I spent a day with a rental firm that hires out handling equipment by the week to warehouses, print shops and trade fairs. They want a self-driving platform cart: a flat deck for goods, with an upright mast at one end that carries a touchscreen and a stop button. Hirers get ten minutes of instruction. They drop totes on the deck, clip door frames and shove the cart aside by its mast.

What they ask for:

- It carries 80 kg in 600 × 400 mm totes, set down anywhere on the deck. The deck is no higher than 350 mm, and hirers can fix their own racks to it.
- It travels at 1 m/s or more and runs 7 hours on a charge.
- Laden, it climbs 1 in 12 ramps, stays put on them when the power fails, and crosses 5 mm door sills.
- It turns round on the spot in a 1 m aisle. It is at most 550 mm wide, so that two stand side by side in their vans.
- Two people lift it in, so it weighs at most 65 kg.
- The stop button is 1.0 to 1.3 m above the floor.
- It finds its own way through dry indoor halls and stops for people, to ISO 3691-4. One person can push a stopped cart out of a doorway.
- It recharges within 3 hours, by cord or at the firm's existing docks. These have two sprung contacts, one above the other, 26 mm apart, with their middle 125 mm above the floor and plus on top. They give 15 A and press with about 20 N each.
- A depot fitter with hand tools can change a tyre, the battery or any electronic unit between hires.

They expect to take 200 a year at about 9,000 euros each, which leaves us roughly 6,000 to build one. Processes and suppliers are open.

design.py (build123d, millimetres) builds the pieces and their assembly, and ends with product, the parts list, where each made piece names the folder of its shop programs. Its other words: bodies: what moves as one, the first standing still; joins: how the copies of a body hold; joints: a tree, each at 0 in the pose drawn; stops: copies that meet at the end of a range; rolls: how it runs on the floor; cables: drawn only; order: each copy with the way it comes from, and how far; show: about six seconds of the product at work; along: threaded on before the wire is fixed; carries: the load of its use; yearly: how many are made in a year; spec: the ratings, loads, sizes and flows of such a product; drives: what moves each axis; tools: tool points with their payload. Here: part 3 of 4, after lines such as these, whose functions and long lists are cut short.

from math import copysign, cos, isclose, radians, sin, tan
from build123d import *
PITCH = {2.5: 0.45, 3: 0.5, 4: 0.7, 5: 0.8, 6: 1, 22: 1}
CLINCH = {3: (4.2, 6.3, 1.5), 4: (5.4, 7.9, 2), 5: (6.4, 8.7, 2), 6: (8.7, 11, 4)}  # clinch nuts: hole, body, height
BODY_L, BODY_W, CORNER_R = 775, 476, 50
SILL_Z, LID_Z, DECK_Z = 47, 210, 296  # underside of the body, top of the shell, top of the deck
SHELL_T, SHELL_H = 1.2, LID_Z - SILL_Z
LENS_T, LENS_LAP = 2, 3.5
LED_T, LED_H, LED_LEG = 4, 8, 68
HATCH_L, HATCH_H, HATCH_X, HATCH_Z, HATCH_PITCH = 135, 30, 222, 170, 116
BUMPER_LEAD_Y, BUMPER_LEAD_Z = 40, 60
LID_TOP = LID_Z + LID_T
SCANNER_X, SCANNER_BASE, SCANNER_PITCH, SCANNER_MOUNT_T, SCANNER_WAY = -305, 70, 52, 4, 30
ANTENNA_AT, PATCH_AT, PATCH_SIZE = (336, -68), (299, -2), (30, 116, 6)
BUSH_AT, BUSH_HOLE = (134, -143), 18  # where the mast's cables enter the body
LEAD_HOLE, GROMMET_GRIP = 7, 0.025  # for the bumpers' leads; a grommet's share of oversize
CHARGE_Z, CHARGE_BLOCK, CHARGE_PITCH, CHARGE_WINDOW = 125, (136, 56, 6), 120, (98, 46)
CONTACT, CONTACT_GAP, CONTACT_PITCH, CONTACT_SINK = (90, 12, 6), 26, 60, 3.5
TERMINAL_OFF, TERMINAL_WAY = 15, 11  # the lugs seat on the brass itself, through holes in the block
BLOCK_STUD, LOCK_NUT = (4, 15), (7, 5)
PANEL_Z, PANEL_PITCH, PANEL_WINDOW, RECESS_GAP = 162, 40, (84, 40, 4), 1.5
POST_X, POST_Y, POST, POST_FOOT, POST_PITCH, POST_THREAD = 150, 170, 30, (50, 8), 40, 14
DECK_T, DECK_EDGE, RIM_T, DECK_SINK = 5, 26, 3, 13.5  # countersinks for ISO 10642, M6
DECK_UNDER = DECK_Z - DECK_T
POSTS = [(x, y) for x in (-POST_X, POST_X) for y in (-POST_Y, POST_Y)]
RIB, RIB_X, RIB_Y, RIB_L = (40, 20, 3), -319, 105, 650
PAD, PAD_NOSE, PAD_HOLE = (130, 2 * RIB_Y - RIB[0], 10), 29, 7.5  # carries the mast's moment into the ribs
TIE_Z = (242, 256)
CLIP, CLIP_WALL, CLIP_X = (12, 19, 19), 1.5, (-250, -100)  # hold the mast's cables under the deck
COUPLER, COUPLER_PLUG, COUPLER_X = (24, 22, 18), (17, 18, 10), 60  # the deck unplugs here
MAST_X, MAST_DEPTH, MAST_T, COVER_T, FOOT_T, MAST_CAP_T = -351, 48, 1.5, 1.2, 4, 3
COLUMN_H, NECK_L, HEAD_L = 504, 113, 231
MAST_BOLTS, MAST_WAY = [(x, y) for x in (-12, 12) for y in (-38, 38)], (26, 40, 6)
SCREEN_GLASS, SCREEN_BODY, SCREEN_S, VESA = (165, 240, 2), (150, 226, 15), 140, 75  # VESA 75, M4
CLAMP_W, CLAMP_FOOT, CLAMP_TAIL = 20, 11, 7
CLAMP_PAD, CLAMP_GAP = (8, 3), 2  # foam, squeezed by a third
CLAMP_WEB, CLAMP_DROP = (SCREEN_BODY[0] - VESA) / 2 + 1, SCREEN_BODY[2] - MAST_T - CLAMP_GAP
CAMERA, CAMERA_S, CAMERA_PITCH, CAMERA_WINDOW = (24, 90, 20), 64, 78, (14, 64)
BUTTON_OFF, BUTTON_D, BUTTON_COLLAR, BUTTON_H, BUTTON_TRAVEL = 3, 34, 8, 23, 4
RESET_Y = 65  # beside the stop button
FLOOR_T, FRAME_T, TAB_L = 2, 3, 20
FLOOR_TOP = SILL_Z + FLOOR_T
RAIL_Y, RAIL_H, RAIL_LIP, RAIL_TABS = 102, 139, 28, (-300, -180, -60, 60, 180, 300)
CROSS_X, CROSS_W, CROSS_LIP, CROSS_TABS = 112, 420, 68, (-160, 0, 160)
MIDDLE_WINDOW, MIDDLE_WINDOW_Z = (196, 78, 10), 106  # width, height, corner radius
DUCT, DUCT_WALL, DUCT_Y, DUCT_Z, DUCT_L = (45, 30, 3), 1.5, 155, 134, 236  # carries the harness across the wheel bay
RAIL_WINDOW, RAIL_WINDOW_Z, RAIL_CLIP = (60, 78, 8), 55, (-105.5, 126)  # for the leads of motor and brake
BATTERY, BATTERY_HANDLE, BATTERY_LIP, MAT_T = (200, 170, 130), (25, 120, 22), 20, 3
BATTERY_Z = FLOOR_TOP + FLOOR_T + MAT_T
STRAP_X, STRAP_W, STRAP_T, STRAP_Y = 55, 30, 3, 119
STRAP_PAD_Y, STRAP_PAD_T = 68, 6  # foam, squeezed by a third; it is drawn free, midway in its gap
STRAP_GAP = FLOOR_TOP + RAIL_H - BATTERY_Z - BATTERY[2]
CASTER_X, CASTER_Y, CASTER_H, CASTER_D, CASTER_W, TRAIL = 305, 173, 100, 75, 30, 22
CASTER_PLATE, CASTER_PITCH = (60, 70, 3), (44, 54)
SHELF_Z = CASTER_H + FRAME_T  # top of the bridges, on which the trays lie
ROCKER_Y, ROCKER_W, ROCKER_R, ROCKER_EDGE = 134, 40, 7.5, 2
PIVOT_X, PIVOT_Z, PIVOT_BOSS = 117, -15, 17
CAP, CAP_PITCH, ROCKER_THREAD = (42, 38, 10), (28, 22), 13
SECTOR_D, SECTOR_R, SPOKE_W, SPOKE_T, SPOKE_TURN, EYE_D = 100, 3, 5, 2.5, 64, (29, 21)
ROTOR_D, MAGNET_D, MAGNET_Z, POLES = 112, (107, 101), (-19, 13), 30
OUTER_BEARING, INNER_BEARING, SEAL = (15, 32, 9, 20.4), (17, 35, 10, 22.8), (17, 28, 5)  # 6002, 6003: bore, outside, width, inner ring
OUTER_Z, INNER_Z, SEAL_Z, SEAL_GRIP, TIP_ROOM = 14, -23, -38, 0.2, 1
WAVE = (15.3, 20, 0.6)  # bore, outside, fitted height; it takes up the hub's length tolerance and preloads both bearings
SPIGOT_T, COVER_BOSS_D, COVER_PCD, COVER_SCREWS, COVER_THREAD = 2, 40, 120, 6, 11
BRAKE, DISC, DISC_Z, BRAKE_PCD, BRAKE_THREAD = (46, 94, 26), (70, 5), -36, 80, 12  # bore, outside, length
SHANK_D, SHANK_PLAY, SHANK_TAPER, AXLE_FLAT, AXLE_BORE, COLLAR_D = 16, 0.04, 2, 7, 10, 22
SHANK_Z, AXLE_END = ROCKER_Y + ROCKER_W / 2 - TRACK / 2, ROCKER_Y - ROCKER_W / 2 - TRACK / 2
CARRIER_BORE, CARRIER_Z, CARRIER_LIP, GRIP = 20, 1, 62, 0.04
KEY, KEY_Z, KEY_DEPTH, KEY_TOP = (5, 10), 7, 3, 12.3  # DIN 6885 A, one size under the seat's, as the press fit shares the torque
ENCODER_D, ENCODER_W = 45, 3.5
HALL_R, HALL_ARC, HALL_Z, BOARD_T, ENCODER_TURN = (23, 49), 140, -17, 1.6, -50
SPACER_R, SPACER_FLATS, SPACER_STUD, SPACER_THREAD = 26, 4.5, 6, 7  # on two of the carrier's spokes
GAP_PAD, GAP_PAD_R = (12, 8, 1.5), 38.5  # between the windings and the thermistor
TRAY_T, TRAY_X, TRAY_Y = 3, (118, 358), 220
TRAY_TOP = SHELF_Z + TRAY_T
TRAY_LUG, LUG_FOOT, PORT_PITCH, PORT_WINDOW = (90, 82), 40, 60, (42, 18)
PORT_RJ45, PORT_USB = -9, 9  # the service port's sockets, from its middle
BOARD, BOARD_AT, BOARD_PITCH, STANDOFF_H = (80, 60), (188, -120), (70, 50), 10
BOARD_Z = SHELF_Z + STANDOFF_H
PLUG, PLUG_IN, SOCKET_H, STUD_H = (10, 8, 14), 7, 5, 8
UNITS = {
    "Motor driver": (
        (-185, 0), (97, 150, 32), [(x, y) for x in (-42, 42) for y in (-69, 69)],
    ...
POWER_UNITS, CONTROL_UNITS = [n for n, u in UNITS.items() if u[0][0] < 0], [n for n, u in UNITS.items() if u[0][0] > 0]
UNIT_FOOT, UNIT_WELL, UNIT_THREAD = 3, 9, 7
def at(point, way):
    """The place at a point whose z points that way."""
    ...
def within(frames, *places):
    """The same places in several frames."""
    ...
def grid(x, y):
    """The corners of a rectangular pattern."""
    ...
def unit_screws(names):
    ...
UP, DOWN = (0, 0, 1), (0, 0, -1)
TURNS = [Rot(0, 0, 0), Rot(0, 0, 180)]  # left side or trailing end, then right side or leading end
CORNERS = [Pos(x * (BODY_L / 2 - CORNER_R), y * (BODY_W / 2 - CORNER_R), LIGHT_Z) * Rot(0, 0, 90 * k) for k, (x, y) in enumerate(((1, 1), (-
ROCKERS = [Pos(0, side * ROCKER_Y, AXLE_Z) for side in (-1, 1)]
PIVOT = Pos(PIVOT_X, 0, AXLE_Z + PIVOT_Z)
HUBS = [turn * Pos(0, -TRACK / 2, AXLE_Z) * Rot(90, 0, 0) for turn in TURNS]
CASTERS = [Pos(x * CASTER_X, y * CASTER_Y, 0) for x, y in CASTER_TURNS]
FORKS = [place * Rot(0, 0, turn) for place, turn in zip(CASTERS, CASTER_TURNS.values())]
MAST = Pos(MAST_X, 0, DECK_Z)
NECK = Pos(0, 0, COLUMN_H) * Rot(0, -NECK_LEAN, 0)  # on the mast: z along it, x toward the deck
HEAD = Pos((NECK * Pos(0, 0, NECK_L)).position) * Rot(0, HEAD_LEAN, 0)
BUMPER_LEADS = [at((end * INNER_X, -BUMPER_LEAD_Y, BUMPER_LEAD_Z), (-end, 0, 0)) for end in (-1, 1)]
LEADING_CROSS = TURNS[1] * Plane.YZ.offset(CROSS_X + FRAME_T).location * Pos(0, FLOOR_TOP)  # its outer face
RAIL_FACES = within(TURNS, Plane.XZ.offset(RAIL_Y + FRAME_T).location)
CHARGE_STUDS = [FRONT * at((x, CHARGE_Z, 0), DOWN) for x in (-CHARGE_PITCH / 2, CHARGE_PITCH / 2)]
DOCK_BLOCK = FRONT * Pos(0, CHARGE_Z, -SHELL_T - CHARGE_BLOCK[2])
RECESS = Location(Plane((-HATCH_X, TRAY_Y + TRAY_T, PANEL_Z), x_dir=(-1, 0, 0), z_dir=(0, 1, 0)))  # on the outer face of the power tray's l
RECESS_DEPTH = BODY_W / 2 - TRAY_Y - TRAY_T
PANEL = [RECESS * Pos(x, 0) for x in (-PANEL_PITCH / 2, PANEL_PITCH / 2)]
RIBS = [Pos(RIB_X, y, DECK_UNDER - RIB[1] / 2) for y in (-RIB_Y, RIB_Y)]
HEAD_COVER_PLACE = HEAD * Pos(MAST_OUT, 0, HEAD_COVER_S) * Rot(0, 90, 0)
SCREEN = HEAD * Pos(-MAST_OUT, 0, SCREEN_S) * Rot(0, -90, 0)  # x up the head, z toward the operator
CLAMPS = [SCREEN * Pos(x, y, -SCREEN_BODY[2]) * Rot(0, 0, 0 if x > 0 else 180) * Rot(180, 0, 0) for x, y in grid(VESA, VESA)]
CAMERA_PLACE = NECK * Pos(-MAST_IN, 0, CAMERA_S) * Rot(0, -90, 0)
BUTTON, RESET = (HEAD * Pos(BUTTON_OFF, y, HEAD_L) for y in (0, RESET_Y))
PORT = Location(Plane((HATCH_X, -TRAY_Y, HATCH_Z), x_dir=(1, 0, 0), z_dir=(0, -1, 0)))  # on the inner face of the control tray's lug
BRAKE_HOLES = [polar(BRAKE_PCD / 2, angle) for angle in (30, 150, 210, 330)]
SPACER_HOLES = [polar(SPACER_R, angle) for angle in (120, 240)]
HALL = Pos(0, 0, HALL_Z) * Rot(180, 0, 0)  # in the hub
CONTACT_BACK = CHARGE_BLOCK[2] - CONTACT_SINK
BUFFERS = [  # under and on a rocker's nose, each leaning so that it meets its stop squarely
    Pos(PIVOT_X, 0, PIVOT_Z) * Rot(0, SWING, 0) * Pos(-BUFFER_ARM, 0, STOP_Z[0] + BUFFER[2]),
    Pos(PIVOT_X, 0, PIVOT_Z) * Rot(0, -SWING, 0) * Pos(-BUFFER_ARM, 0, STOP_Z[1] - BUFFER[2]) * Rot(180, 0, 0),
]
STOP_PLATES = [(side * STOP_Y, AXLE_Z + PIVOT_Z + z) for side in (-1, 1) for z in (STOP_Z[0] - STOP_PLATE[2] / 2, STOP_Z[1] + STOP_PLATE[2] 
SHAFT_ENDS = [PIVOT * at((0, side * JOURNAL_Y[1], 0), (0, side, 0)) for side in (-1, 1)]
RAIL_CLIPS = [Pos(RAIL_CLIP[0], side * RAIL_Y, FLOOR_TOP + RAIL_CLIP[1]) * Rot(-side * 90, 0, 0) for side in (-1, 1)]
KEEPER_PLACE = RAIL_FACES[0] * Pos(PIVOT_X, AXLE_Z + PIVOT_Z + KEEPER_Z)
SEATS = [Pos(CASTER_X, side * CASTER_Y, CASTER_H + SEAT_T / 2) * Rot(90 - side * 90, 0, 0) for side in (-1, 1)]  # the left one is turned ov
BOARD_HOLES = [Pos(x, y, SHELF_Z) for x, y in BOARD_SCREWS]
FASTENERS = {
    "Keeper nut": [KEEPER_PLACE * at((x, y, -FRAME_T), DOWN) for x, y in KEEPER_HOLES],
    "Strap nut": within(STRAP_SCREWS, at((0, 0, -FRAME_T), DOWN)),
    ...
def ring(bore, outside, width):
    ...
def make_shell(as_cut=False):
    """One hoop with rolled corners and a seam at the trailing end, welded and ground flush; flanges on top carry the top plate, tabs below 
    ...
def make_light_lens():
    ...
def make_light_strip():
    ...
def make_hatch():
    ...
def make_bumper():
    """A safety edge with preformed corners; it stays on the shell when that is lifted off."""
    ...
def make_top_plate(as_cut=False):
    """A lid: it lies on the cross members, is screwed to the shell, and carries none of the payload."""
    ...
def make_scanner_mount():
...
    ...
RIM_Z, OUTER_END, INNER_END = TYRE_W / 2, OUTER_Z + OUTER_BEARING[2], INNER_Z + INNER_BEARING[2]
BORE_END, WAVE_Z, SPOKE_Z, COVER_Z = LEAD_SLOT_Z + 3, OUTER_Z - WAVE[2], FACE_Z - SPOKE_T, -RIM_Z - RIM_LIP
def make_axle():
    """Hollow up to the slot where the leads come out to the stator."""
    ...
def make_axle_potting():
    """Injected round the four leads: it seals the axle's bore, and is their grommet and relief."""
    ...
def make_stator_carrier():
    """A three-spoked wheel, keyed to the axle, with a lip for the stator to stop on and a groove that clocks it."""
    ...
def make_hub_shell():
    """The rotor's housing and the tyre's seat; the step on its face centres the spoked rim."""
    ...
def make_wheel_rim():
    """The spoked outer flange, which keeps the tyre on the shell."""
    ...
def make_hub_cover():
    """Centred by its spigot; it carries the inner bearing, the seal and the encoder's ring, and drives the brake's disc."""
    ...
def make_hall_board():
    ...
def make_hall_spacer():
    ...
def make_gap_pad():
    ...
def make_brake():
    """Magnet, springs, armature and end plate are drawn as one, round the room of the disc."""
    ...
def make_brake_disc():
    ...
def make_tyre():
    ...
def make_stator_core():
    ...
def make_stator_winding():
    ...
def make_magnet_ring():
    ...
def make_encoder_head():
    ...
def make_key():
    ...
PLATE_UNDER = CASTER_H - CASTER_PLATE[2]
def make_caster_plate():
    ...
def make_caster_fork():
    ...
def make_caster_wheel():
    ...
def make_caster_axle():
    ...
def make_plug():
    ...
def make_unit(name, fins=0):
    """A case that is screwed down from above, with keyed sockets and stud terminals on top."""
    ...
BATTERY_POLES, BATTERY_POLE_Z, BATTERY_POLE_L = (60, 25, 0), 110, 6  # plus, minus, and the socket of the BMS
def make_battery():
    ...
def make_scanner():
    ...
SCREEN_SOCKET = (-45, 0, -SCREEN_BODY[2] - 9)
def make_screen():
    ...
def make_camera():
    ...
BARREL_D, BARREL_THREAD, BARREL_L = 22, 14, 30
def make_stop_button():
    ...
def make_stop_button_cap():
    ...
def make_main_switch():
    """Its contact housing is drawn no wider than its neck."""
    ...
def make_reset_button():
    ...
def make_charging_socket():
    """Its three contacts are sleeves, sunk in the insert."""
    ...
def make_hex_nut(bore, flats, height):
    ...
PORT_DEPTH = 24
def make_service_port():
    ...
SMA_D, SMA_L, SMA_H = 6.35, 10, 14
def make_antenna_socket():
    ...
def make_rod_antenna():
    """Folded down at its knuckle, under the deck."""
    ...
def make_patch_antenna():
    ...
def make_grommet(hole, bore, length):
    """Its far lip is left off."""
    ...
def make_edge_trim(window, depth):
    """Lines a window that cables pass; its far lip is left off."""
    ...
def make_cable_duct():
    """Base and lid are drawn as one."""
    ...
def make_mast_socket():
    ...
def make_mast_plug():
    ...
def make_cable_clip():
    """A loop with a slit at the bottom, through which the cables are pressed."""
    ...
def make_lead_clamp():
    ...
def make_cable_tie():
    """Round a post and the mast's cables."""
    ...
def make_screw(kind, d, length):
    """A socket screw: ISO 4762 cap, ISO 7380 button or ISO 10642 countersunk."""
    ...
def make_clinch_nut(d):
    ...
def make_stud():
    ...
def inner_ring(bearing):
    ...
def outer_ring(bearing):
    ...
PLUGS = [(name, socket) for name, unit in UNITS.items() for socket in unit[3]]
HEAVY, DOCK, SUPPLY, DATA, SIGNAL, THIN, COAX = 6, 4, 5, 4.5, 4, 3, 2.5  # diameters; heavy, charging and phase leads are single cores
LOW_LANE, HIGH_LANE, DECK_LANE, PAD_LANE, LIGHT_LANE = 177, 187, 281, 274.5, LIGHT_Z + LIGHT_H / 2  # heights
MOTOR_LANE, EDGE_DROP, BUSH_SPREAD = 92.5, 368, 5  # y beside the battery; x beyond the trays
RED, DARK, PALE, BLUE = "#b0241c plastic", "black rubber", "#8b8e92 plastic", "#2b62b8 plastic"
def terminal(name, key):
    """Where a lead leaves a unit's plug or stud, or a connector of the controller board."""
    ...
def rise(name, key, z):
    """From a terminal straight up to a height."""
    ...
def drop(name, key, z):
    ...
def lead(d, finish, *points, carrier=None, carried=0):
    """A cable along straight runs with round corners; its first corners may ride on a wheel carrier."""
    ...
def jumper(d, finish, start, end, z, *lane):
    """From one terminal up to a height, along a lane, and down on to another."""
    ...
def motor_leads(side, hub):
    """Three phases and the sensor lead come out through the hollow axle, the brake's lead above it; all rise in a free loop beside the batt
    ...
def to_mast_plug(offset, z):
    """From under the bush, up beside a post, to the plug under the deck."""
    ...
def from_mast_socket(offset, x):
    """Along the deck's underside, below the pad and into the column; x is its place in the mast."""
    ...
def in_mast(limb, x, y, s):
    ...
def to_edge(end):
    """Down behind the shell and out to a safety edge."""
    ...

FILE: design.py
def make_cables():
    driver, block, safety, board, computer = "Motor driver", "Fuse block", "Safety relay", "Controller board", "Computer"
    fuse, diode, resistor = "Main fuse", "Charge diode", "Precharge resistor"
    (switch_x, socket_x), panel_y = (place.position.X for place in PANEL), RECESS.position.Y - BARREL_L
    screws_x, pole_x, pole_z = DOCK_BLOCK.position.X - CONTACT_BACK + 2.2, -BATTERY[0] / 2 - BATTERY_POLE_L, BATTERY_Z + BATTERY_POLE_Z
    supplied, switched = (terminal("Contactor", stud) + (3, 0, -2) for stud in ("in", "out"))  # the studs' flanks
    plus_z, minus_z = CHARGE_Z + CONTACT_GAP / 2, CHARGE_Z - CONTACT_GAP / 2
    strip = SHELL_T + LENS_T + LED_T / 2
    strip_x, strip_y, leg_x, leg_y = BODY_L / 2 - strip, BODY_W / 2 - strip, BODY_L / 2 - CORNER_R - LED_LEG, BODY_W / 2 - CORNER_R - LED_LEG
    (bush_x, bush_y), spread, patch = BUSH_AT, BUSH_SPREAD, LID_TOP + COAX / 2 + 0.3
    rj45_x, usb_x, port_y = HATCH_X + PORT_RJ45, HATCH_X + PORT_USB, PORT_DEPTH - TRAY_Y
    return [
        # battery, main fuse, main switch, fuse block, contactor, driver and back
        lead(HEAVY, RED, (pole_x, BATTERY_POLES[0], pole_z), (-130, BATTERY_POLES[0], pole_z), *drop(fuse, "in", pole_z)),
        lead(HEAVY, RED, *rise(fuse, "out", PANEL_Z), (switch_x + 4.5, 150, PANEL_Z), (switch_x + 4.5, panel_y, PANEL_Z)),
        lead(HEAVY, RED, (switch_x - 4.5, panel_y, PANEL_Z), (switch_x - 4.5, 160, PANEL_Z), *drop(block, "+", PANEL_Z)),
        jumper(HEAVY, RED, (block, "drive"), ("Contactor", "in"), 179),
        jumper(HEAVY, RED, ("Contactor", "out"), (driver, "+"), 179),
        jumper(HEAVY, DARK, (driver, "-"), (block, "drive -"), 169),
        lead(HEAVY, DARK, (pole_x, BATTERY_POLES[1], pole_z), *drop(block, "-", pole_z)),
        lead(THIN, RED, *rise(resistor, "in", supplied.Z), (-300, -72, supplied.Z), supplied),
        lead(THIN, RED, *rise(resistor, "out", switched.Z), switched),
        lead(SIGNAL, BLUE, (pole_x, BATTERY_POLES[2], pole_z), *drop(driver, "battery", pole_z)),
        # charging: bars and socket through the diode and their own fuse to the battery, and the socket's third pole
        lead(DOCK, RED, (screws_x, TERMINAL_OFF, plus_z), (-362, TERMINAL_OFF, plus_z), (-355, 70, 150), *drop(diode, "dock", 150)),
        lead(DOCK, DARK, (screws_x, -TERMINAL_OFF, minus_z), (-360, -TERMINAL_OFF, minus_z), (-360, 13, 156), *drop(block, "dock -", 156)),
        lead(DOCK, RED, (socket_x + 4, panel_y, PANEL_Z - 3), (socket_x + 4, 172, PANEL_Z - 3), *drop(diode, "socket", PANEL_Z - 3)),
        lead(DOCK, DARK, (socket_x - 4, panel_y, PANEL_Z - 3), *[(x, y, PANEL_Z - 3) for x, y in ((socket_x - 4, 178), (-340, 105), (-340, 65))], *drop(block, "socket -", PANEL_Z - 3)),
        jumper(DOCK, RED, (diode, "out"), (fuse, "charge"), 150),
        lead(THIN, PALE, (socket_x, panel_y, PANEL_Z + 4.5), (socket_x, 175, PANEL_Z + 4.5), (socket_x, 125, 200), (socket_x, -100, 200), *drop(safety, "charger", 200)),
        # 24 V and 12 V
        jumper(SUPPLY, DARK, (block, "converter"), ("Converter", "in"), LOW_LANE),
        jumper(SIGNAL, DARK, (block, "safety"), (safety, "supply"), 162),
        lead(SIGNAL, DARK, *rise(block, "board", 192), (-190, -142, LOW_LANE), (128, -142, LOW_LANE - 2), *drop(board, "supply", 165)),
        jumper(SUPPLY, DARK, ("Converter", "computer"), (computer, "supply"), HIGH_LANE, (140, 161)),
        jumper(SIGNAL, DARK, ("Converter", "router"), ("Router", "supply"), HIGH_LANE, (-135, 170), (200, 170)),
        # stop circuit
        lead(DATA, PALE, (SCANNER_X - 4, 0, LID_Z), (SCANNER_X - 4, 0, 193), *drop(safety, "scanner", 193)),
        jumper(SUPPLY, PALE, (safety, "driver"), (driver, "safety"), 169),
        jumper(SIGNAL, PALE, (safety, "coil"), ("Contactor", "coil"), 175),
        jumper(SIGNAL, PALE, (safety, "mirror"), ("Contactor", "mirror"), 175),
        lead(SIGNAL, PALE, *rise(safety, "front edge", 158), (-345, -125, 157), (-EDGE_DROP, -BUMPER_LEAD_Y, 148), *to_edge(-1)),
        lead(SIGNAL, PALE, *rise(safety, "rear edge", HIGH_LANE), (280, -170, HIGH_LANE), (EDGE_DROP, -BUMPER_LEAD_Y, HIGH_LANE), *to_edge(1)),
        lead(SIGNAL, DARK, *rise(safety, "stop", HIGH_LANE), *to_mast_plug((-spread, 0), HIGH_LANE)),
        lead(
            SIGNAL, DARK, *from_mast_socket(0, 0), (MAST_X, 0, DECK_Z + 40), in_mast(NECK, 4, 20, 0),
            in_mast(HEAD, 4, 20, 0), in_mast(HEAD, BUTTON_OFF, 20, SCREEN_S - 15), in_mast(HEAD, BUTTON_OFF, 0, HEAD_L - 45), in_mast(HEAD, BUTTON_OFF, 0, HEAD_L - BARREL_L),
        ),
        lead(THIN, DARK, *[in_mast(HEAD, BUTTON_OFF, y, HEAD_L - BARREL_L - below) for y, below in ((7, 0), (7, 14), (RESET_Y, 14), (RESET_Y, 0))]),
        jumper(SIGNAL, PALE, (safety, "status"), (board, "status"), LOW_LANE, (-135, -168), (170, -168)),
        # controller board
        lead(SIGNAL, BLUE, *rise(driver, "can", LOW_LANE), (-150, -137, LOW_LANE), (125, -137, LOW_LANE - 2), *drop(board, "can", 165)),
        jumper(SIGNAL, PALE, (board, "computer"), (computer, "board"), 180),
        jumper(SIGNAL, PALE, (safety, "creep"), (board, "relay"), LOW_LANE, (135, -159)),
        lead(SIGNAL, PALE, *rise(board, "front lights", 193), (150, -159, 193), (-135, -159, 193), (-235, -strip_y, LIGHT_LANE), (-leg_x, -strip_y, LIGHT_LANE)),
        lead(SIGNAL, PALE, *rise(board, "rear lights", LIGHT_LANE), (230, -strip_y, LIGHT_LANE), (leg_x, -strip_y, LIGHT_LANE)),
        *[lead(SIGNAL, PALE, (end * strip_x, -leg_y, LIGHT_LANE), (end * strip_x, leg_y, LIGHT_LANE)) for end in (-1, 1)],
        # computer
        lead(DATA, BLUE, (SCANNER_X + 4, 0, LID_Z), (SCANNER_X + 4, 0, 191), (-170, 140, HIGH_LANE), (125, 140, HIGH_LANE), *drop(computer, "scanner", HIGH_LANE)),
        jumper(DATA, BLUE, (computer, "lan"), ("Router", "lan"), 182),
        jumper(SIGNAL, PALE, (computer, "speaker"), ("Speaker", "in"), 179),
        lead(DATA, DARK, *rise(computer, "screen", 189), *to_mast_plug((0, spread), 189)),
        lead(DATA, DARK, *from_mast_socket(spread, 8), in_mast(NECK, 8, 0, 0), in_mast(HEAD, 2, 0, 0), in_mast(HEAD, 1, 0, 60), in_mast(HEAD, 1, 0, SCREEN_S + SCREEN_SOCKET[0])),
        lead(DATA, DARK, *rise(computer, "camera", 181), *to_mast_plug((0, -spread), 181)),
        lead(DATA, DARK, *from_mast_socket(-spread, -8), in_mast(NECK, -8, 0, 0), in_mast(NECK, -8, 0, CAMERA_S - CAMERA[0] / 2)),
        lead(DATA, DARK, *rise(computer, "service", HIGH_LANE), (usb_x, -125, HIGH_LANE), (usb_x, -160, HATCH_Z), (usb_x, port_y, HATCH_Z)),
        # router
        lead(DATA, BLUE, *rise("Router", "service", HATCH_Z), (rj45_x, -140, HATCH_Z), (rj45_x, port_y, HATCH_Z)),
        lead(COAX, DARK, *rise("Router", "wlan", 165), (*ANTENNA_AT, 165), (*ANTENNA_AT, LID_TOP - SMA_L)),
        lead(
            COAX, DARK, *rise("Router", "mobile", 196), (bush_x + spread, bush_y, 196), (bush_x + spread, bush_y, patch + 10), (165, bush_y, patch + 10), (195, bush_y, patch),
            (226, -135, patch), (PATCH_AT[0] - 6, -80, patch), (PATCH_AT[0] - 6, PATCH_AT[1] - PATCH_SIZE[1] / 2, patch),
        ),
        *motor_leads("left", HUBS[0]), *motor_leads("right", HUBS[1]),
    ]


if __name__ == "__main__":
    m3, (m4_short, m4, m4_long) = make_screw("button", 3, 6), [make_screw("button", 4, length) for length in (6, 8, 12)]
    m5, m6, m6_long = make_screw("cap", 5, 16), make_screw("cap", 6, 12), make_screw("cap", 6, 20)
    nut = {d: make_clinch_nut(d) for d in CLINCH}
    caster_wheels = [fork * Pos(-TRAIL, 0, CASTER_D / 2) * Rot(90, 0, 0) for fork in FORKS]
    contacts, straps = DOCK_BLOCK * Pos(0, 0, CONTACT_BACK), [Pos(x, 0, FLOOR_TOP + RAIL_H) for x in (-STRAP_X, STRAP_X)]
    units = {name: Pos(*UNITS[name][0], TRAY_TOP) for name in UNITS}

    def many(piece, places):
        return [place * piece for place in places]

    def each(piece, frames, *places):
        return many(piece, within(frames, *places))

    assembly = Compound(children=[
        Pos(0, 0, SILL_Z) * make_floor(),  # Floor-1
        *each(make_rail(), TURNS, Pos(0, -RAIL_Y, FLOOR_TOP)),  # Rail
        TURNS[1] * Pos(CROSS_X, 0, FLOOR_TOP) * make_cross_member(),  # Cross member-1
        Pos(CROSS_X, 0, FLOOR_TOP) * make_rear_cross_member(),  # Rear cross member-1
        *many(make_stop_plate(), [Pos(-CROSS_X, y, z) for y, z in STOP_PLATES]),  # Stop plate
        Pos(-CASTER_X, 0, SHELF_Z) * make_caster_bridge(),  # Caster bridge-1
        Pos(CASTER_X, 0, SHELF_Z) * make_tray_bridge(),  # Tray bridge-1
        Pos(0, 0, FLOOR_TOP) * make_battery_tray(),  # Battery tray-1
        *many(nut[4], FASTENERS["Keeper nut"]),  # Keeper nut
        *many(nut[4], FASTENERS["Strap nut"]),  # Strap nut
        *many(nut[4], FASTENERS["Tray nut"]),  # Tray nut
        *many(nut[5], FASTENERS["Post nut"]),  # Post nut
        *many(make_cable_duct(), [Pos(0, y, FLOOR_TOP + DUCT_Z) for y in (-DUCT_Y, DUCT_Y)]),  # Cable duct
        *each(make_edge_trim(RAIL_WINDOW, FRAME_T), RAIL_FACES, Pos(0, FLOOR_TOP + RAIL_WINDOW_Z)),  # Rail trim
        LEADING_CROSS * Pos(0, MIDDLE_WINDOW_Z) * make_edge_trim(MIDDLE_WINDOW, FRAME_T),  # Middle trim-1
        *many(make_caster_plate(), CASTERS),  # Caster plate
        *many(make_caster_fork(), FORKS),  # Caster fork
        *many(make_caster_axle(), caster_wheels),  # Caster axle
        *many(make_caster_wheel(), caster_wheels),  # Caster wheel
        *many(m6, FASTENERS["Caster screw, thread lock"]),  # Caster screw, thread lock
        PIVOT * Rot(90, 0, 0) * make_pivot_shaft(),  # Pivot shaft-1
        KEEPER_PLACE * make_keeper(),  # Keeper-1
        *many(m4, FASTENERS["Keeper screw, thread lock"]),  # Keeper screw, thread lock
        *many(make_end_washer(), SHAFT_ENDS),  # End washer
        *many(make_screw("button", 6, 16), FASTENERS["Pivot screw, thread lock"]),  # Pivot screw, thread lock
        *many(make_rocker(), ROCKERS),  # Rocker
        *each(make_pivot_bush(), ROCKERS, *[at((PIVOT_X, side * ROCKER_W / 2, PIVOT_Z), (0, side, 0)) for side in (-1, 1)]),  # Pivot bush
        *each(make_buffer(), ROCKERS, *BUFFERS),  # Buffer
        *many(make_caster_seat(), SEATS),  # Caster seat
        *many(m6_long, FASTENERS["Seat screw, thread lock"]),  # Seat screw, thread lock
        *each(make_axle_cap(), ROCKERS, Pos(0, 0, -AXLE_FLAT - CAP[2])),  # Axle cap
        *many(m6_long, FASTENERS["Cap screw, thread lock"]),  # Cap screw, thread lock
        *each(make_brake(), HUBS, Pos(0, 0, SHANK_Z)),  # Brake
        *each(make_brake_disc(), HUBS, Rot(0, 0, SPOKE_TURN) * Pos(0, 0, DISC_Z)),  # Brake disc
        *many(make_screw("cap", 5, 50), FASTENERS["Brake screw, thread lock"]),  # Brake screw, thread lock
        *each(make_lead_clamp(), ROCKERS, Pos(0, 0, HEAD_Z)),  # Lead clamp
        *many(make_axle(), HUBS),  # Axle
        *many(make_axle_potting(), HUBS),  # Axle potting
        *each(make_key(), HUBS, Pos(0, CARRIER_BORE / 2 - KEY_DEPTH, KEY_Z) * Rot(-90, 0, 0)),  # Key
        *each(make_stator_carrier(), HUBS, Rot(0, 0, 90)),  # Stator carrier
        *each(make_stator_core(), HUBS, Rot(0, 0, 90)),  # Motor stator
        *each(make_stator_winding(), HUBS, Rot(0, 0, 90)),  # Stator winding
        *each(make_hall_spacer(), HUBS, *[Rot(0, 0, 90) * at((x, y, CARRIER_Z), DOWN) for x, y in SPACER_HOLES]),  # Hall spacer
        *each(make_hall_board(), HUBS, HALL),  # Hall board
        *many(make_screw("button", 2.5, 6), FASTENERS["Hall screw, thread lock"]),  # Hall screw, thread lock
        *each(make_gap_pad(), HUBS, HALL * Pos(0, GAP_PAD_R)),  # Gap pad
        *each(make_encoder_head(), HUBS, Rot(0, 0, ENCODER_TURN) * Pos(0, 0, HALL_Z)),  # Encoder head
        *each(ring(*WAVE), HUBS, Pos(0, 0, WAVE_Z)),  # Wave washer
        *each(inner_ring(OUTER_BEARING), HUBS, Pos(0, 0, OUTER_Z)),  # Shell bearing inner ring
        *each(outer_ring(OUTER_BEARING), HUBS, Pos(0, 0, OUTER_Z)),  # Shell bearing outer ring
        *each(inner_ring(INNER_BEARING), HUBS, Pos(0, 0, INNER_Z)),  # Cover bearing inner ring
        *each(outer_ring(INNER_BEARING), HUBS, Pos(0, 0, INNER_Z)),  # Cover bearing outer ring
        *each(make_hub_shell(), HUBS, Rot(0, 0, SPOKE_TURN)),  # Hub shell
        *each(make_wheel_rim(), HUBS, Rot(0, 0, SPOKE_TURN)),  # Wheel rim
        *each(make_magnet_ring(), HUBS, Pos(0, 0, MAGNET_Z[0])),  # Motor rotor
        *many(make_tyre(), HUBS),  # Tyre
        *each(make_hub_cover(), HUBS, Rot(0, 0, SPOKE_TURN)),  # Hub cover
        *each(ring(SEAL[0], SEAL[1] + SEAL_GRIP, SEAL[2]), HUBS, Pos(0, 0, SEAL_Z)),  # Shaft seal
        *each(ring(COVER_BOSS_D + GRIP, ENCODER_D, ENCODER_W), HUBS, Pos(0, 0, INNER_END - ENCODER_W)),  # Encoder ring
        *many(m4_long, FASTENERS["Hub screw, thread lock"]),  # Hub screw, thread lock
        *many(make_screw("cap", 4, 45), FASTENERS["Rim screw, thread lock"]),  # Rim screw, thread lock
        Pos(0, 0, FLOOR_TOP + FLOOR_T) * make_battery_mat(),  # Battery mat-1
        Pos(0, 0, BATTERY_Z) * make_battery(),  # Battery-1
        *many(make_battery_strap(), straps),  # Battery strap
        *each(make_strap_pad(), straps, *[Pos(0, y, (STRAP_PAD_T - STRAP_GAP) / 2) for y in (-STRAP_PAD_Y, STRAP_PAD_Y)]),  # Strap pad
        *many(m4, FASTENERS["Strap screw, thread lock"]),  # Strap screw, thread lock
        Pos(0, 0, SHELF_Z) * make_power_tray(),  # Power tray-1
        Pos(0, 0, SHELF_Z) * make_control_tray(),  # Control tray-1
        *many(m4, FASTENERS["Tray screw, thread lock"]),  # Tray screw, thread lock
        units["Motor driver"] * make_unit("Motor driver", fins=9),  # Motor driver-1
        units["Converter"] * make_unit("Converter", fins=5),  # Converter-1
        units["Safety relay"] * make_unit("Safety relay"),  # Safety relay-1
        units["Main fuse"] * make_unit("Main fuse"),  # Main fuse-1
        units["Contactor"] * make_unit("Contactor"),  # Contactor-1

        units["Precharge resistor"] * make_unit("Precharge resistor"),  # Precharge resistor-1
        units["Fuse block"] * make_unit("Fuse block"),  # Fuse block-1
        units["Charge diode"] * make_unit("Charge diode"),  # Charge diode-1
        units["Computer"] * make_unit("Computer", fins=21),  # Computer-1
        units["Router"] * make_unit("Router"),  # Router-1
        units["Speaker"] * make_unit("Speaker"),  # Speaker-1
        *many(nut[4], FASTENERS["Unit nut"]),  # Unit nut
        *many(m4, FASTENERS["Unit screw, thread lock"]),  # Unit screw, thread lock
        *many(make_plug(), [Pos(terminal(name, socket)) * Pos(0, 0, -PLUG[2]) for name, socket in PLUGS]),  # Plug
        *many(ring(3, CLINCH[3][0], STANDOFF_H), BOARD_HOLES),  # Standoff
        Pos(*BOARD_AT, BOARD_Z) * make_controller_board(),  # Controller board-1
        *many(m3, FASTENERS["Board screw, thread lock"]),  # Board screw, thread lock
        PORT * make_service_port(),  # Service port-1
        *many(m4, FASTENERS["Port screw, thread lock"]),  # Port screw, thread lock
        Pos(0, 0, SILL_Z) * make_shell(),  # Shell-1
        *many(nut[4], FASTENERS["Shell nut"]),  # Shell nut
        *many(nut[4], FASTENERS["Sill nut"]),  # Sill nut
        *many(m4_short, FASTENERS["Shell screw, thread lock"]),  # Shell screw, thread lock
        *many(make_light_lens(), CORNERS),  # Light lens
        *many(make_light_strip(), CORNERS),  # Light strip
        Pos(HATCH_X, -BODY_W / 2, HATCH_Z) * Rot(90, 0, 0) * make_hatch(),  # Hatch-1
        *many(m4_short, FASTENERS["Hatch screw, thread lock"]),  # Hatch screw, thread lock
        *many(make_grommet(LEAD_HOLE, SIGNAL + 0.4, SHELL_T), BUMPER_LEADS),  # Bumper grommet
        *each(make_bumper(), TURNS, Pos(0, 0, SILL_Z)),  # Bumper
        DOCK_BLOCK * make_charging_block(),  # Charging block-1
        *each(make_charging_contact(), [contacts], *[turn * Pos(0, CONTACT_GAP / 2) for turn in TURNS]),  # Charging contact
        *many(m4, FASTENERS["Contact screw, thread lock"]),  # Contact screw, thread lock
        *many(m4_short, FASTENERS["Terminal screw"]),  # Terminal screw
        *many(make_stud(), CHARGE_STUDS),  # Block stud
        *many(make_hex_nut(BLOCK_STUD[0], *LOCK_NUT), FASTENERS["Block nut"]),  # Block nut
        PANEL[0] * make_main_switch(),  # Main switch-1
        PANEL[1] * make_charging_socket(),  # Charging socket-1
        RECESS * Pos(0, 0, RECESS_DEPTH) * make_edge_trim(PANEL_WINDOW, RECESS_DEPTH - RECESS_GAP),  # Recess trim-1
        *many(make_hex_nut(BARREL_D, 26, 4), FASTENERS["Panel nut"]),  # Panel nut
        Pos(*ANTENNA_AT, LID_TOP) * make_antenna_socket(),  # Antenna socket-1
        Pos(*ANTENNA_AT, LID_Z - 2) * make_hex_nut(SMA_D, 8, 2),  # Antenna nut-1
        Pos(*ANTENNA_AT, LID_TOP + SMA_H) * Rot(0, 0, 3) * make_rod_antenna(),  # Rod antenna-1
        Pos(0, 0, LID_Z) * make_top_plate(),  # Top plate-1
        *many(m4_short, FASTENERS["Plate screw, thread lock"]),  # Plate screw, thread lock
        Pos(SCANNER_X, 0, LID_TOP) * make_scanner_mount(),  # Scanner mount-1
        Pos(SCANNER_X, 0, LID_TOP + SCANNER_MOUNT_T) * make_scanner(),  # Lidar scanner-1
        *many(m4_long, FASTENERS["Scanner screw, thread lock"]),  # Scanner screw, thread lock
        Pos(*PATCH_AT, LID_TOP) * make_patch_antenna(),  # Patch antenna-1
        Pos(*BUSH_AT, LID_Z) * make_grommet(BUSH_HOLE, 15, FRAME_T + 2),  # Cable bush-1
        *many(make_deck_post(), [Pos(x, y, LID_Z) for x, y in POSTS]),  # Deck post
        *many(m5, FASTENERS["Post screw, thread lock"]),  # Post screw, thread lock
        *many(make_cable_tie(), [Pos(POST_X, -POST_Y, z) for z in TIE_Z]),  # Cable tie
        Pos(0, 0, DECK_UNDER) * make_deck_plate(),  # Deck plate-1
        Pos(0, 0, DECK_Z - DECK_EDGE) * make_deck_rim(),  # Deck rim-1
        *many(make_deck_rib(), RIBS),  # Deck rib
        *each(make_rib_cap(), RIBS, *[Pos(x, 0, 0) * Rot(0, 90, 90) for x in (-RIB[2], RIB_L)]),  # Rib cap
        Pos(MAST_X, 0, DECK_UNDER - PAD[2]) * make_mast_pad(),  # Mast pad-1
        *many(make_cable_clip(), [Pos(x, BUSH_AT[1], DECK_UNDER) for x in CLIP_X] + RAIL_CLIPS),  # Cable clip
        Pos(COUPLER_X, BUSH_AT[1], DECK_LANE) * make_mast_socket(),  # Mast socket-1
        Pos(COUPLER_X + COUPLER[0] / 2 - PLUG_IN, BUSH_AT[1], DECK_LANE) * make_mast_plug(),  # Mast plug-1
        MAST * Pos(0, 0, -DECK_T - PAD[2]) * Rot(180, 0, 0) * make_edge_trim(MAST_WAY, PAD[2] + DECK_T + FOOT_T),  # Mast grommet-1
        *many(make_screw("countersunk", 6, 16), FASTENERS["Deck screw, thread lock"]),  # Deck screw, thread lock
        MAST * make_mast_foot(),  # Mast foot-1
        *many(nut[6], FASTENERS["Foot nut"]),  # Foot nut
        *many(make_screw("button", 6, 25), FASTENERS["Mast screw, thread lock"]),  # Mast screw, thread lock
        MAST * make_mast_side_left(),  # Mast side left-1
        MAST * make_mast_side_right(),  # Mast side right-1
        MAST * make_mast_front(),  # Mast front-1
        MAST * make_mast_back(),  # Mast back-1
        MAST * HEAD * Pos(0, 0, HEAD_L) * make_mast_cap(),  # Mast cap-1
        MAST * HEAD_COVER_PLACE * make_head_cover(),  # Head cover-1
        MAST * make_neck_cover(),  # Neck cover-1
        *many(nut[3], FASTENERS["Cover nut"]),  # Cover nut
        *many(m3, FASTENERS["Cover screw, thread lock"]),  # Cover screw, thread lock
        MAST * SCREEN * make_screen(),  # Touchscreen-1
        *each(make_screen_clamp(), [MAST], *CLAMPS),  # Screen clamp
        *many(make_clamp_pad(), within(within([MAST], *CLAMPS), Pos(CLAMP_WEB + CLAMP_FOOT - CLAMP_PAD[0] / 2, 0, -CLAMP_DROP))),  # Clamp pad
        *many(m4, FASTENERS["Screen screw, thread lock"]),  # Screen screw, thread lock
        MAST * CAMERA_PLACE * make_camera(),  # Depth camera-1
        *many(m3, FASTENERS["Camera screw, thread lock"]),  # Camera screw, thread lock
        MAST * BUTTON * make_stop_button(),  # Stop button-1
        MAST * BUTTON * make_stop_button_cap(),  # Stop button cap-1
        MAST * RESET * make_reset_button(),  # Reset button-1
    ])

# ---------------------------------------------------------------- product


def copies(name, first, last=None):
    """The names of copies 1 to first, or first to last."""
    return [f"{name}-{k}" for k in (range(first, last + 1) if last else range(1, first + 1))]


def made(name, material, finish, **more):
    return {name: {"folder": name.lower().replace(" ", "_"), "material": material, "finish": finish, **more}}


def bought(name, what, finish=None, grams=None, **more):
    return {name: {"bought": what, **({"finish": finish} if finish else {}), **({"grams": grams} if grams else {}), **more}}


def tapped(d, points, z0, z1, male=False, pitch=None):
    return [{"male": male, "d": d, "pitch": pitch or PITCH[d], "from": [x, y, z0], "to": [x, y, z1]} for x, y in points]


def put(names, way=UP, travel=30, **more):
    return {"put": [names] if isinstance(names, str) else names, "from": list(way), "travel": travel, **more}


def along(place, way=UP):
    """A place's own direction, in the product's frame."""
    return list((place * Pos(way)).position - place.position)


def fit(name, *span, travel=14):
    """The steps that fit fasteners of one job: all of them, or those of a span; one step for each direction."""
    ways = {}
    for copy in copies(name, *(span or [len(FASTENERS[name])])):
        way = along(FASTENERS[name][int(copy.rpartition("-")[2]) - 1])
        ways.setdefault(tuple(round(v, 6) for v in way), []).append(copy)
    return [put(names, way, travel) for way, names in ways.items()]


def share(k, count):
    """The span of the copies that belong to unit k, if each has count."""
    return (k - 1) * count + 1, k * count


def group(name, *steps):
    return {"group": name, "steps": list(steps)}


def joined(names, to, how):
    return [[name, to, how] for name in names]


S235, S355, DC01, AL5052, AL6061 = "mild steel S235", "structural steel S355", "steel DC01", "aluminium 5052-H32", "aluminium 6061-T6"
WHITE, BLACK, GREY = "#f4f4f2 paint", "#1c1c1c paint", "#3a3736 paint"
CASTER = "swivel caster 75 mm, 60 kg, polyurethane tread, double ball race, top plate with M6 press nuts"
MOTOR = "frameless outer-rotor BLDC motor 100 x 25, 27 slots, 30 poles, 24 V 200 W, 6 N m rated, 16 N m peak, with thermistor"
ENCODER = "magnetic ring encoder, 1024 lines, 5 V"
HOLDING = "spring-applied brake 24 V, 10 N m, 19 W to lift and 5 W to hold, disc for a 36 hexagon"
STOP = "emergency stop button 22 mm, 2 NC, 24 V 3 A, twist release"
BARREL = tapped(BARREL_D, [(0, 0)], 0, -BARREL_THREAD, male=True)

pieces = {
    **made("Floor", S235, GREY), **made("Rail", S235, GREY), **made("Cross member", S235, GREY), **made("Caster bridge", S235, GREY),
    **made("Rear cross member", S235, GREY), **made("Tray bridge", S235, GREY), **made("Stop plate", S235, GREY),
    **made("Battery tray", S235, GREY), **made("Battery strap", S235, "zinc steel"), **made("Battery mat", "rubber EPDM", "black rubber"), **made("Strap pad", "foam", "black foam"),
    **made("Pivot shaft", "steel C45", "blackened steel"), **made("Keeper", S235, "zinc steel"), **made("End washer", S235, "zinc steel"), **made("Caster seat", AL5052, "aluminium"),
    **made("Rocker", AL6061, "aluminium"), **made("Axle cap", S355, "zinc steel"), **made("Axle", "alloy steel 42CrMo4", "blackened steel"),
    **made("Stator carrier", AL6061, "aluminium"), **made("Hub shell", AL6061, BLACK), **made("Wheel rim", AL6061, "polished aluminium"), **made("Hub cover", AL6061, BLACK),
    **made("Hall board", "FR4", "green plastic"), **made("Controller board", "FR4", "green plastic"),
    **made("Power tray", AL5052, "aluminium"), **made("Control tray", AL5052, "aluminium"),
    **made("Shell", DC01, WHITE), **made("Hatch", DC01, WHITE), **made("Light lens", "acrylic", "#ead9d5 plastic"),
    **made("Charging block", "acetal (POM)", "black plastic"), **made("Charging contact", "brass C260", "nickel"),
    **made("Top plate", S235, GREY), **made("Scanner mount", AL5052, BLACK), **made("Deck post", AL6061, BLACK),
    **made("Deck plate", AL5052, BLACK), **made("Deck rim", AL5052, BLACK), **made("Deck rib", "aluminium 6063-T6", BLACK), **made("Rib cap", AL5052, BLACK), **made("Mast pad", AL5052, BLACK),
    **made("Mast side left", DC01, WHITE), **made("Mast side right", DC01, WHITE), **made("Mast front", DC01, WHITE), **made("Mast back", DC01, WHITE),
    **made("Mast cap", DC01, WHITE), **made("Mast foot", S355, WHITE), **made("Head cover", DC01, WHITE), **made("Neck cover", DC01, WHITE), **made("Screen clamp", DC01, "zinc steel"),
    **made("Clamp pad", "foam", "black foam"),
    **bought("Caster plate", CASTER, "blackened steel", 160, material="steel", threads=tapped(6, grid(*CASTER_PITCH), CASTER_H, PLATE_UNDER - 4)),
    **bought("Caster fork", CASTER, "blackened steel", 170, material="steel"),
    **bought("Caster axle", CASTER, "zinc steel", 30, material="steel"),
    **bought("Caster wheel", CASTER, "#2a2a2a plastic", 130),
    **bought("Pivot bush", "flanged plain bush 20 x 23 x 16.5, steel with PTFE lining, ISO 3547", "steel", 16, material="steel"),
    **bought("Buffer", "FOOT 20x3"),
    **bought("Brake", HOLDING, "blackened steel", 850, material="steel", threads=tapped(5, BRAKE_HOLES, 0, BRAKE_THREAD)), **bought("Brake disc", HOLDING, "#5a5148 plastic", 40),
    **bought("Motor stator", MOTOR, "steel", 520, material="steel"),
    **bought("Stator winding", MOTOR, "copper", 330, material="copper"),
    **bought("Motor rotor", MOTOR, "nickel", 420, material="steel"),
    **bought("Encoder head", ENCODER, "black plastic", 2), **bought("Encoder ring", ENCODER, "black plastic", 6),
    **bought(
        "Hall spacer", "hexagon spacer M2.5 x 18, male and female", "brass", 2, material="brass",
        threads=tapped(2.5, [(0, 0)], 0, -SPACER_STUD, male=True) + tapped(2.5, [(0, 0)], CARRIER_Z - HALL_Z, CARRIER_Z - HALL_Z - SPACER_THREAD),
    ),
    **bought("Gap pad", "self-adhesive thermal gap pad 12 x 8 x 1.5", "grey plastic", 0.3, material="silicone"),
    **bought("Shell bearing inner ring", "BEARING 6002"), **bought("Shell bearing outer ring", "BEARING 6002"),
    **bought("Cover bearing inner ring", "BEARING 6003"), **bought("Cover bearing outer ring", "BEARING 6003"),
    **bought("Shaft seal", "radial shaft seal 17 x 28 x 5, NBR", "black rubber", 4, material="rubber NBR"),
    **bought("Wave washer", "wave spring washer 15.3 x 20 x 0.2, 1.5 high when free", "steel", 0.3, material="spring steel"),
    **bought("Axle potting", "RTV silicone potting compound", "black rubber", 5, material="silicone"),
    **bought("Key", "parallel key DIN 6885 A 5 x 5 x 10", "steel", 2, material="steel"),
    **bought("Tyre", "solid rubber tyre 6.5 inch, 170 x 46", "black rubber", 480, material="rubber"),
    **bought("Battery", "LiFePO4 battery pack 25.6 V 30 Ah, with protection board (BMS), thermistor, charge gauge on CAN and handle", "#2b62b8 plastic", 6200),
    **bought("Motor driver", "two-channel servo motor driver 24 V, 2 x 15 A, 30 A peak, two CAN ports, two brake outputs, safe torque off, safely limited speed", "black paint", 450),
    **bought("Converter", "DC-DC converter 24 V to 12 V, 5 A, current limited", "aluminium", 290),
    **bought("Safety relay", "configurable safety relay 24 V, for a two-channel stop, two safety edges, a scanner and contactor feedback, with delayed outputs 3 A", "#e2b80e plastic", 220),
    **bought("Main fuse", "MIDI fuses 50 A and 25 A, 58 V, in a twin holder with common input", "black plastic", 70),
    **bought("Contactor", "DC contactor 24 V coil, 50 A, with mirror contact and suppressor", "#d9d9d4 plastic", 190),
    **bought("Precharge resistor", "wirewound resistor 100 Ohm 25 W in an aluminium case", "aluminium", 20),
    **bought("Fuse block", "fuse block 32 V 100 A with negative bus; fuses 40, 5, 5 and 1 A", "black plastic", 180),
    **bought("Charge diode", "dual Schottky diode module, common cathode, 2 x 40 A, 60 V, insulated base", "black plastic", 60),
    **bought("Computer", "fanless industrial computer 12 V 25 W", "#6f747a paint", 1100),
    **bought("Router", "industrial WLAN and LTE router 12 V 5 W", "#2f3d52 paint", 220),
    **bought("Speaker", "boxed speaker 8 ohm 3 W", "black plastic", 60),
    **bought("Plug", "keyed locking plug, crimped to its lead", "#3f9b52 plastic", 2),
    **bought("Service port", "panel socket RJ45 and USB A", "black plastic", 25, threads=tapped(4, [(-PORT_PITCH / 2, 0), (PORT_PITCH / 2, 0)], 0, -UNIT_THREAD)),
    **bought("Light strip", "flexible LED strip 24 V 1.5 W, red, in silicone", "white plastic", 9),
    **bought("Bumper", "self-adhesive safety edge 21 x 11 with preformed corners, 8.2 kOhm contact strip", "black rubber", 190, material="rubber EPDM"),
    **bought("Main switch", "battery isolator switch 22 mm, 32 V 50 A", "#b0241c plastic", 45, threads=BARREL),
    **bought("Reset button", "push button 22 mm, 1 NO, 24 V", "steel", 30, threads=BARREL),
    **bought("Charging socket", "charging socket 22 mm, 3 poles with sleeve contacts, 25 A", "nickel", 30, threads=BARREL),
    **bought("Panel nut", "panel nut M22 x 1", "nickel", 6, material="brass", threads=tapped(BARREL_D, [(0, 0)], 0, 4)),
    **bought("Stop button", STOP, "steel", 45, threads=BARREL), **bought("Stop button cap", STOP, "#b0241c plastic", 10),
    **bought("Antenna socket", "WLAN antenna with SMA bulkhead socket", "brass", 6, material="brass", threads=tapped(SMA_D, [(0, 0)], 0, -SMA_L, True, 0.7)),
    **bought("Rod antenna", "WLAN antenna with SMA bulkhead socket", "#55555a plastic", 9),
    **bought("Antenna nut", "SMA nut 1/4-36", "brass", 0.4, material="brass", threads=tapped(SMA_D, [(0, 0)], 0, 2, pitch=0.7)),
    **bought("Patch antenna", "self-adhesive LTE antenna", "black plastic", 25),
    **bought("Lidar scanner", "2D safety lidar scanner 270 degrees, 25 m, protective fields with two OSSD outputs, 24 V 4 W, Ethernet", "black plastic", 250, threads=tapped(4, grid(SCANNER_PITCH, SCANNER_PITCH), 0, UNIT_THREAD + 1)),
    **bought("Touchscreen", "10.1 inch panel touchscreen 5 V 6 W, USB-C, VESA 75", "#15181c plastic", 620, threads=tapped(4, grid(VESA, VESA), -SCREEN_BODY[2], UNIT_THREAD + 1 - SCREEN_BODY[2])),
    **bought("Depth camera", "depth camera 5 V 2 W, USB 3", "black plastic", 70, threads=tapped(3, [(0, -CAMERA_PITCH / 2), (0, CAMERA_PITCH / 2)], 0, -6)),
    **bought("Cable bush", "push-in cable grommet 18 x 15", "black rubber", 1, material="rubber"),
    **bought("Bumper grommet", "push-in cable grommet 7 x 4.4", "black rubber", 0.3, material="rubber"),
    **bought("Mast grommet", "push-in cable grommet, oblong, 26 x 40", "black rubber", 4, material="rubber"),
    **bought("Rail trim", "edge trim for 3 mm sheet, 262 long", "black rubber", 2.5, material="rubber"), **bought("Middle trim", "edge trim for 3 mm sheet, 531 long", "black rubber", 5, material="rubber"),
    **bought("Recess trim", "edge trim with a shroud 13.5 deep, 241 long", "black rubber", 8, material="rubber"),
    **bought("Cable duct", "cable duct 45 x 30 with lid, 236 long", "#8b8e92 plastic", 70, material="PVC"),
    **bought("Mast socket", "latching hybrid socket, 2 x USB 3 and 6 poles, self-adhesive", "black plastic", 12), **bought("Mast plug", "latching hybrid plug, 2 x USB 3 and 6 poles", "black plastic", 6),
    **bought("Cable clip", "self-adhesive cable clip", "black plastic", 1.5, material="PA6"), **bought("Lead clamp", "self-adhesive cable clamp for a 3 mm lead", "black plastic", 1, material="PA6"),
    **bought("Cable tie", "cable tie 3.6 x 200", "black plastic", 1, material="PA6", flexible=True),
    **bought("Standoff", "STANDOFF M3x10"), **bought("Block stud", "STUD M4x15"), **bought("Block nut", "ISO10511 M4"),
    **{name: {"bought": "CLINCH M4"} for name in ("Keeper nut", "Strap nut", "Tray nut", "Unit nut", "Shell nut", "Sill nut")},
    **bought("Foot nut", "CLINCH M6"), **bought("Post nut", "CLINCH M5"), **bought("Cover nut", "CLINCH M3"),
    **bought("Post screw, thread lock", "ISO4762 M5x16", "blackened steel"), **bought("Deck screw, thread lock", "ISO10642 M6x16", "blackened steel"), **bought("Mast screw, thread lock", "ISO7380 M6x25"),
    **{name: {"bought": "ISO4762 M6x20"} for name in ("Cap screw, thread lock", "Seat screw, thread lock")},
    **bought("Caster screw, thread lock", "ISO4762 M6x12"), **bought("Pivot screw, thread lock", "ISO7380 M6x16"), **bought("Brake screw, thread lock", "ISO4762 M5x50"),
    **bought("Rim screw, thread lock", "ISO4762 M4x45"), **bought("Hall screw, thread lock", "ISO7380 M2.5x6"),
    **{name: {"bought": "ISO7380 M4x12"} for name in ("Hub screw, thread lock", "Scanner screw, thread lock")},
    **{name: {"bought": "ISO7380 M4x8"} for name in ("Keeper screw, thread lock", "Strap screw, thread lock", "Tray screw, thread lock", "Unit screw, thread lock")},
    **{name: {"bought": "ISO7380 M4x8"} for name in ("Port screw, thread lock", "Contact screw, thread lock", "Screen screw, thread lock")},
    **{name: {"bought": "ISO7380 M4x6"} for name in ("Shell screw, thread lock", "Terminal screw")},
    **{name: {"bought": "ISO7380 M4x6", "finish": "stainless steel"} for name in ("Hatch screw, thread lock", "Plate screw, thread lock")},
    **{name: {"bought": "ISO7380 M3x6"} for name in ("Board screw, thread lock", "Cover screw, thread lock", "Camera screw, thread lock")},
}

SIDES = {1: "left", 2: "right"}
CASTER_NAMES = {1: "front left", 2: "front right", 3: "rear left", 4: "rear right"}
FIXED = ["Rocker", "Caster seat", "Brake", "Axle cap", "Axle", "Axle potting", "Key", "Stator carrier", "Motor stator", "Stator winding", "Hall board", "Encoder head"]
FIXED += ["Lead clamp", "Gap pad", "Wave washer", "Shell bearing inner ring", "Cover bearing inner ring"]
TURNING = ["Hub shell", "Wheel rim", "Motor rotor", "Tyre", "Hub cover", "Brake disc", "Shaft seal", "Encoder ring", "Shell bearing outer ring", "Cover bearing outer ring"]
POWER_PLUGS, POWER_SCREWS, UNIT_SCREWS = sum(name in POWER_UNITS for name, _ in PLUGS), len(unit_screws(POWER_UNITS)), len(unit_screws(UNITS))

bodies = {"chassis": ["Floor-1"], "stop button": ["Stop button cap-1"]}
joints = [{
    "name": "stop button", "type": "slide", "on": "chassis", "moves": "stop button", "at": (MAST * BUTTON).position, "axis": along(BUTTON),
    "range": [-BUTTON_TRAVEL, 0], "holds_by": ["Stop button cap-1", "Stop button-1"],
}]
stops, drives = [], []
joins = [
    *joined(["Rail-1", "Rail-2", "Cross member-1", "Battery tray-1"], "Floor-1", "weld"),  # MIG, stitched
    *[[f"{name}-1", f"Rail-{k}", "weld"] for name in ("Cross member", "Rear cross member", "Caster bridge", "Tray bridge") for k in (1, 2)],
    *joined(copies("Stop plate", 4), "Cross member-1", "weld"), *[[plate, f"Rail-{k}", "weld"] for k in (1, 2) for plate in copies("Stop plate", *share(k, 2))],
    *joined(["Deck rim-1", "Deck rib-1", "Deck rib-2", "Mast pad-1"], "Deck plate-1", "weld"), *joined(copies("Deck rib", 2), "Mast pad-1", "weld"),  # TIG
    *joined(copies("Rib cap", 2), "Deck rib-1", "weld"), *joined(copies("Rib cap", 3, 4), "Deck rib-2", "weld"),
    *[[f"Mast {a}-1", f"Mast {b}-1", "weld"] for a in ("front", "back") for b in ("side left", "side right", "cap", "foot")],  # TIG, ground flush
    *[[f"Mast {a}-1", f"Mast {b}-1", "weld"] for a in ("cap", "foot") for b in ("side left", "side right")],
    *joined(copies("Sill nut", 8) + copies("Shell nut", 12) + copies("Block stud", 2), "Shell-1", "press"), *joined(copies("Unit nut", POWER_SCREWS), "Power tray-1", "press"),
    *joined(copies("Standoff", 4) + copies("Unit nut", POWER_SCREWS + 1, UNIT_SCREWS), "Control tray-1", "press"),
    *joined(copies("Tray nut", 4), "Tray bridge-1", "press"), *joined(copies("Tray nut", 5, 8), "Caster bridge-1", "press"), *joined(copies("Keeper nut", 2), "Rail-1", "press"),
    *joined(copies("Post nut", 4), "Cross member-1", "press"), *joined(copies("Post nut", 5, 8), "Rear cross member-1", "press"),
    *joined(copies("Foot nut", 4), "Mast foot-1", "press"), *joined(copies("Cover nut", 8), "Mast back-1", "press"),
    *joined(copies("Light lens", 4) + copies("Bumper", 2), "Shell-1", "glue"), *[[f"Light strip-{k}", f"Light lens-{k}", "glue"] for k in (1, 2, 3, 4)],
    *[[f"Plug-{k}", f"{name}-1", "press"] for k, (name, _) in enumerate(PLUGS, 1)], ["Mast plug-1", "Mast socket-1", "press"],  # each is held by its latch
    *[[pad, f"Battery strap-{k}", "glue"] for k in (1, 2) for pad in copies("Strap pad", *share(k, 2))], ["Battery mat-1", "Battery tray-1", "glue"],
    *[[f"Clamp pad-{k}", f"Screen clamp-{k}", "glue"] for k in (1, 2, 3, 4)],
    *joined(["Recess trim-1", *copies("Bumper grommet", 2)], "Shell-1", "press"), ["Mast grommet-1", "Mast pad-1", "press"],
    *joined(["Cable bush-1", *copies("Cable duct", 2)], "Rear cross member-1", "press"), *joined(["Middle trim-1", *copies("Cable duct", 2)], "Cross member-1", "press"),
    *joined(["Mast socket-1", *copies("Cable clip", 2)], "Deck plate-1", "glue"), ["Patch antenna-1", "Top plate-1", "glue"], *joined(copies("Cable tie", 2), "Deck post-3", "tie"),
]
order = [
    put("Floor-1"), put("Battery tray-1"),
    group("left rail", put("Rail-1"), *fit("Keeper nut"), *fit("Strap nut", 2)), put("@left rail"),
    group("right rail", put("Rail-2"), *fit("Strap nut", 3, 4)), put("@right rail"),
    group("cross member", put("Cross member-1"), *fit("Post nut", 4)), put("@cross member", UP, 150),
    group("rear cross member", put("Rear cross member-1"), *fit("Post nut", 5, 8)), put("@rear cross member", UP, 100),
    group("tray bridge", put("Tray bridge-1"), *fit("Tray nut", 4)), put("@tray bridge"),
    group("caster bridge", put("Caster bridge-1"), *fit("Tray nut", 5, 8)), put("@caster bridge"),
    *[{"put": copies("Stop plate", *share(k, 2)), "path": [[20, 0, 0], [0, side * 140, 0]]} for k, side in ((1, -1), (2, 1))],
    put(copies("Cable clip", 3, 4), UP, 50), put("Rail trim-1", (0, -1, 0), 10), put("Rail trim-2", (0, 1, 0), 10), put("Middle trim-1", (-1, 0, 0), 10), put(copies("Cable duct", 2), (1, 0, 0), 310), put("Cable bush-1"),
    put("Pivot shaft-1", (0, -1, 0), 400), {"put": ["Keeper-1"], "path": [[-40, 0, 0], [0, -140, 0]]}, *fit("Keeper screw, thread lock"),
]


def caster(k):
    return put([f"Caster {part}-{k}" for part in ("plate", "fork", "axle", "wheel")], DOWN, 70)


for k, name in CASTER_NAMES.items():
    fork, holder = FORKS[k - 1], f"{SIDES[k - 2]} wheel carrier" if k > 2 else "chassis"
    bodies |= {f"{name} fork": [f"Caster fork-{k}", f"Caster axle-{k}"], f"{name} caster wheel": [f"Caster wheel-{k}"]}
    joints += [
        {"name": f"{name} swivel", "type": "hinge", "on": holder, "moves": f"{name} fork", "at": (fork * Pos(0, 0, PLATE_UNDER)).position, "axis": UP},
        {"name": f"{name} caster wheel", "type": "hinge", "on": f"{name} fork", "moves": f"{name} caster wheel", "at": (fork * Pos(-TRAIL, 0, CASTER_D / 2)).position, "axis": along(fork, (0, 1, 0))},
    ]
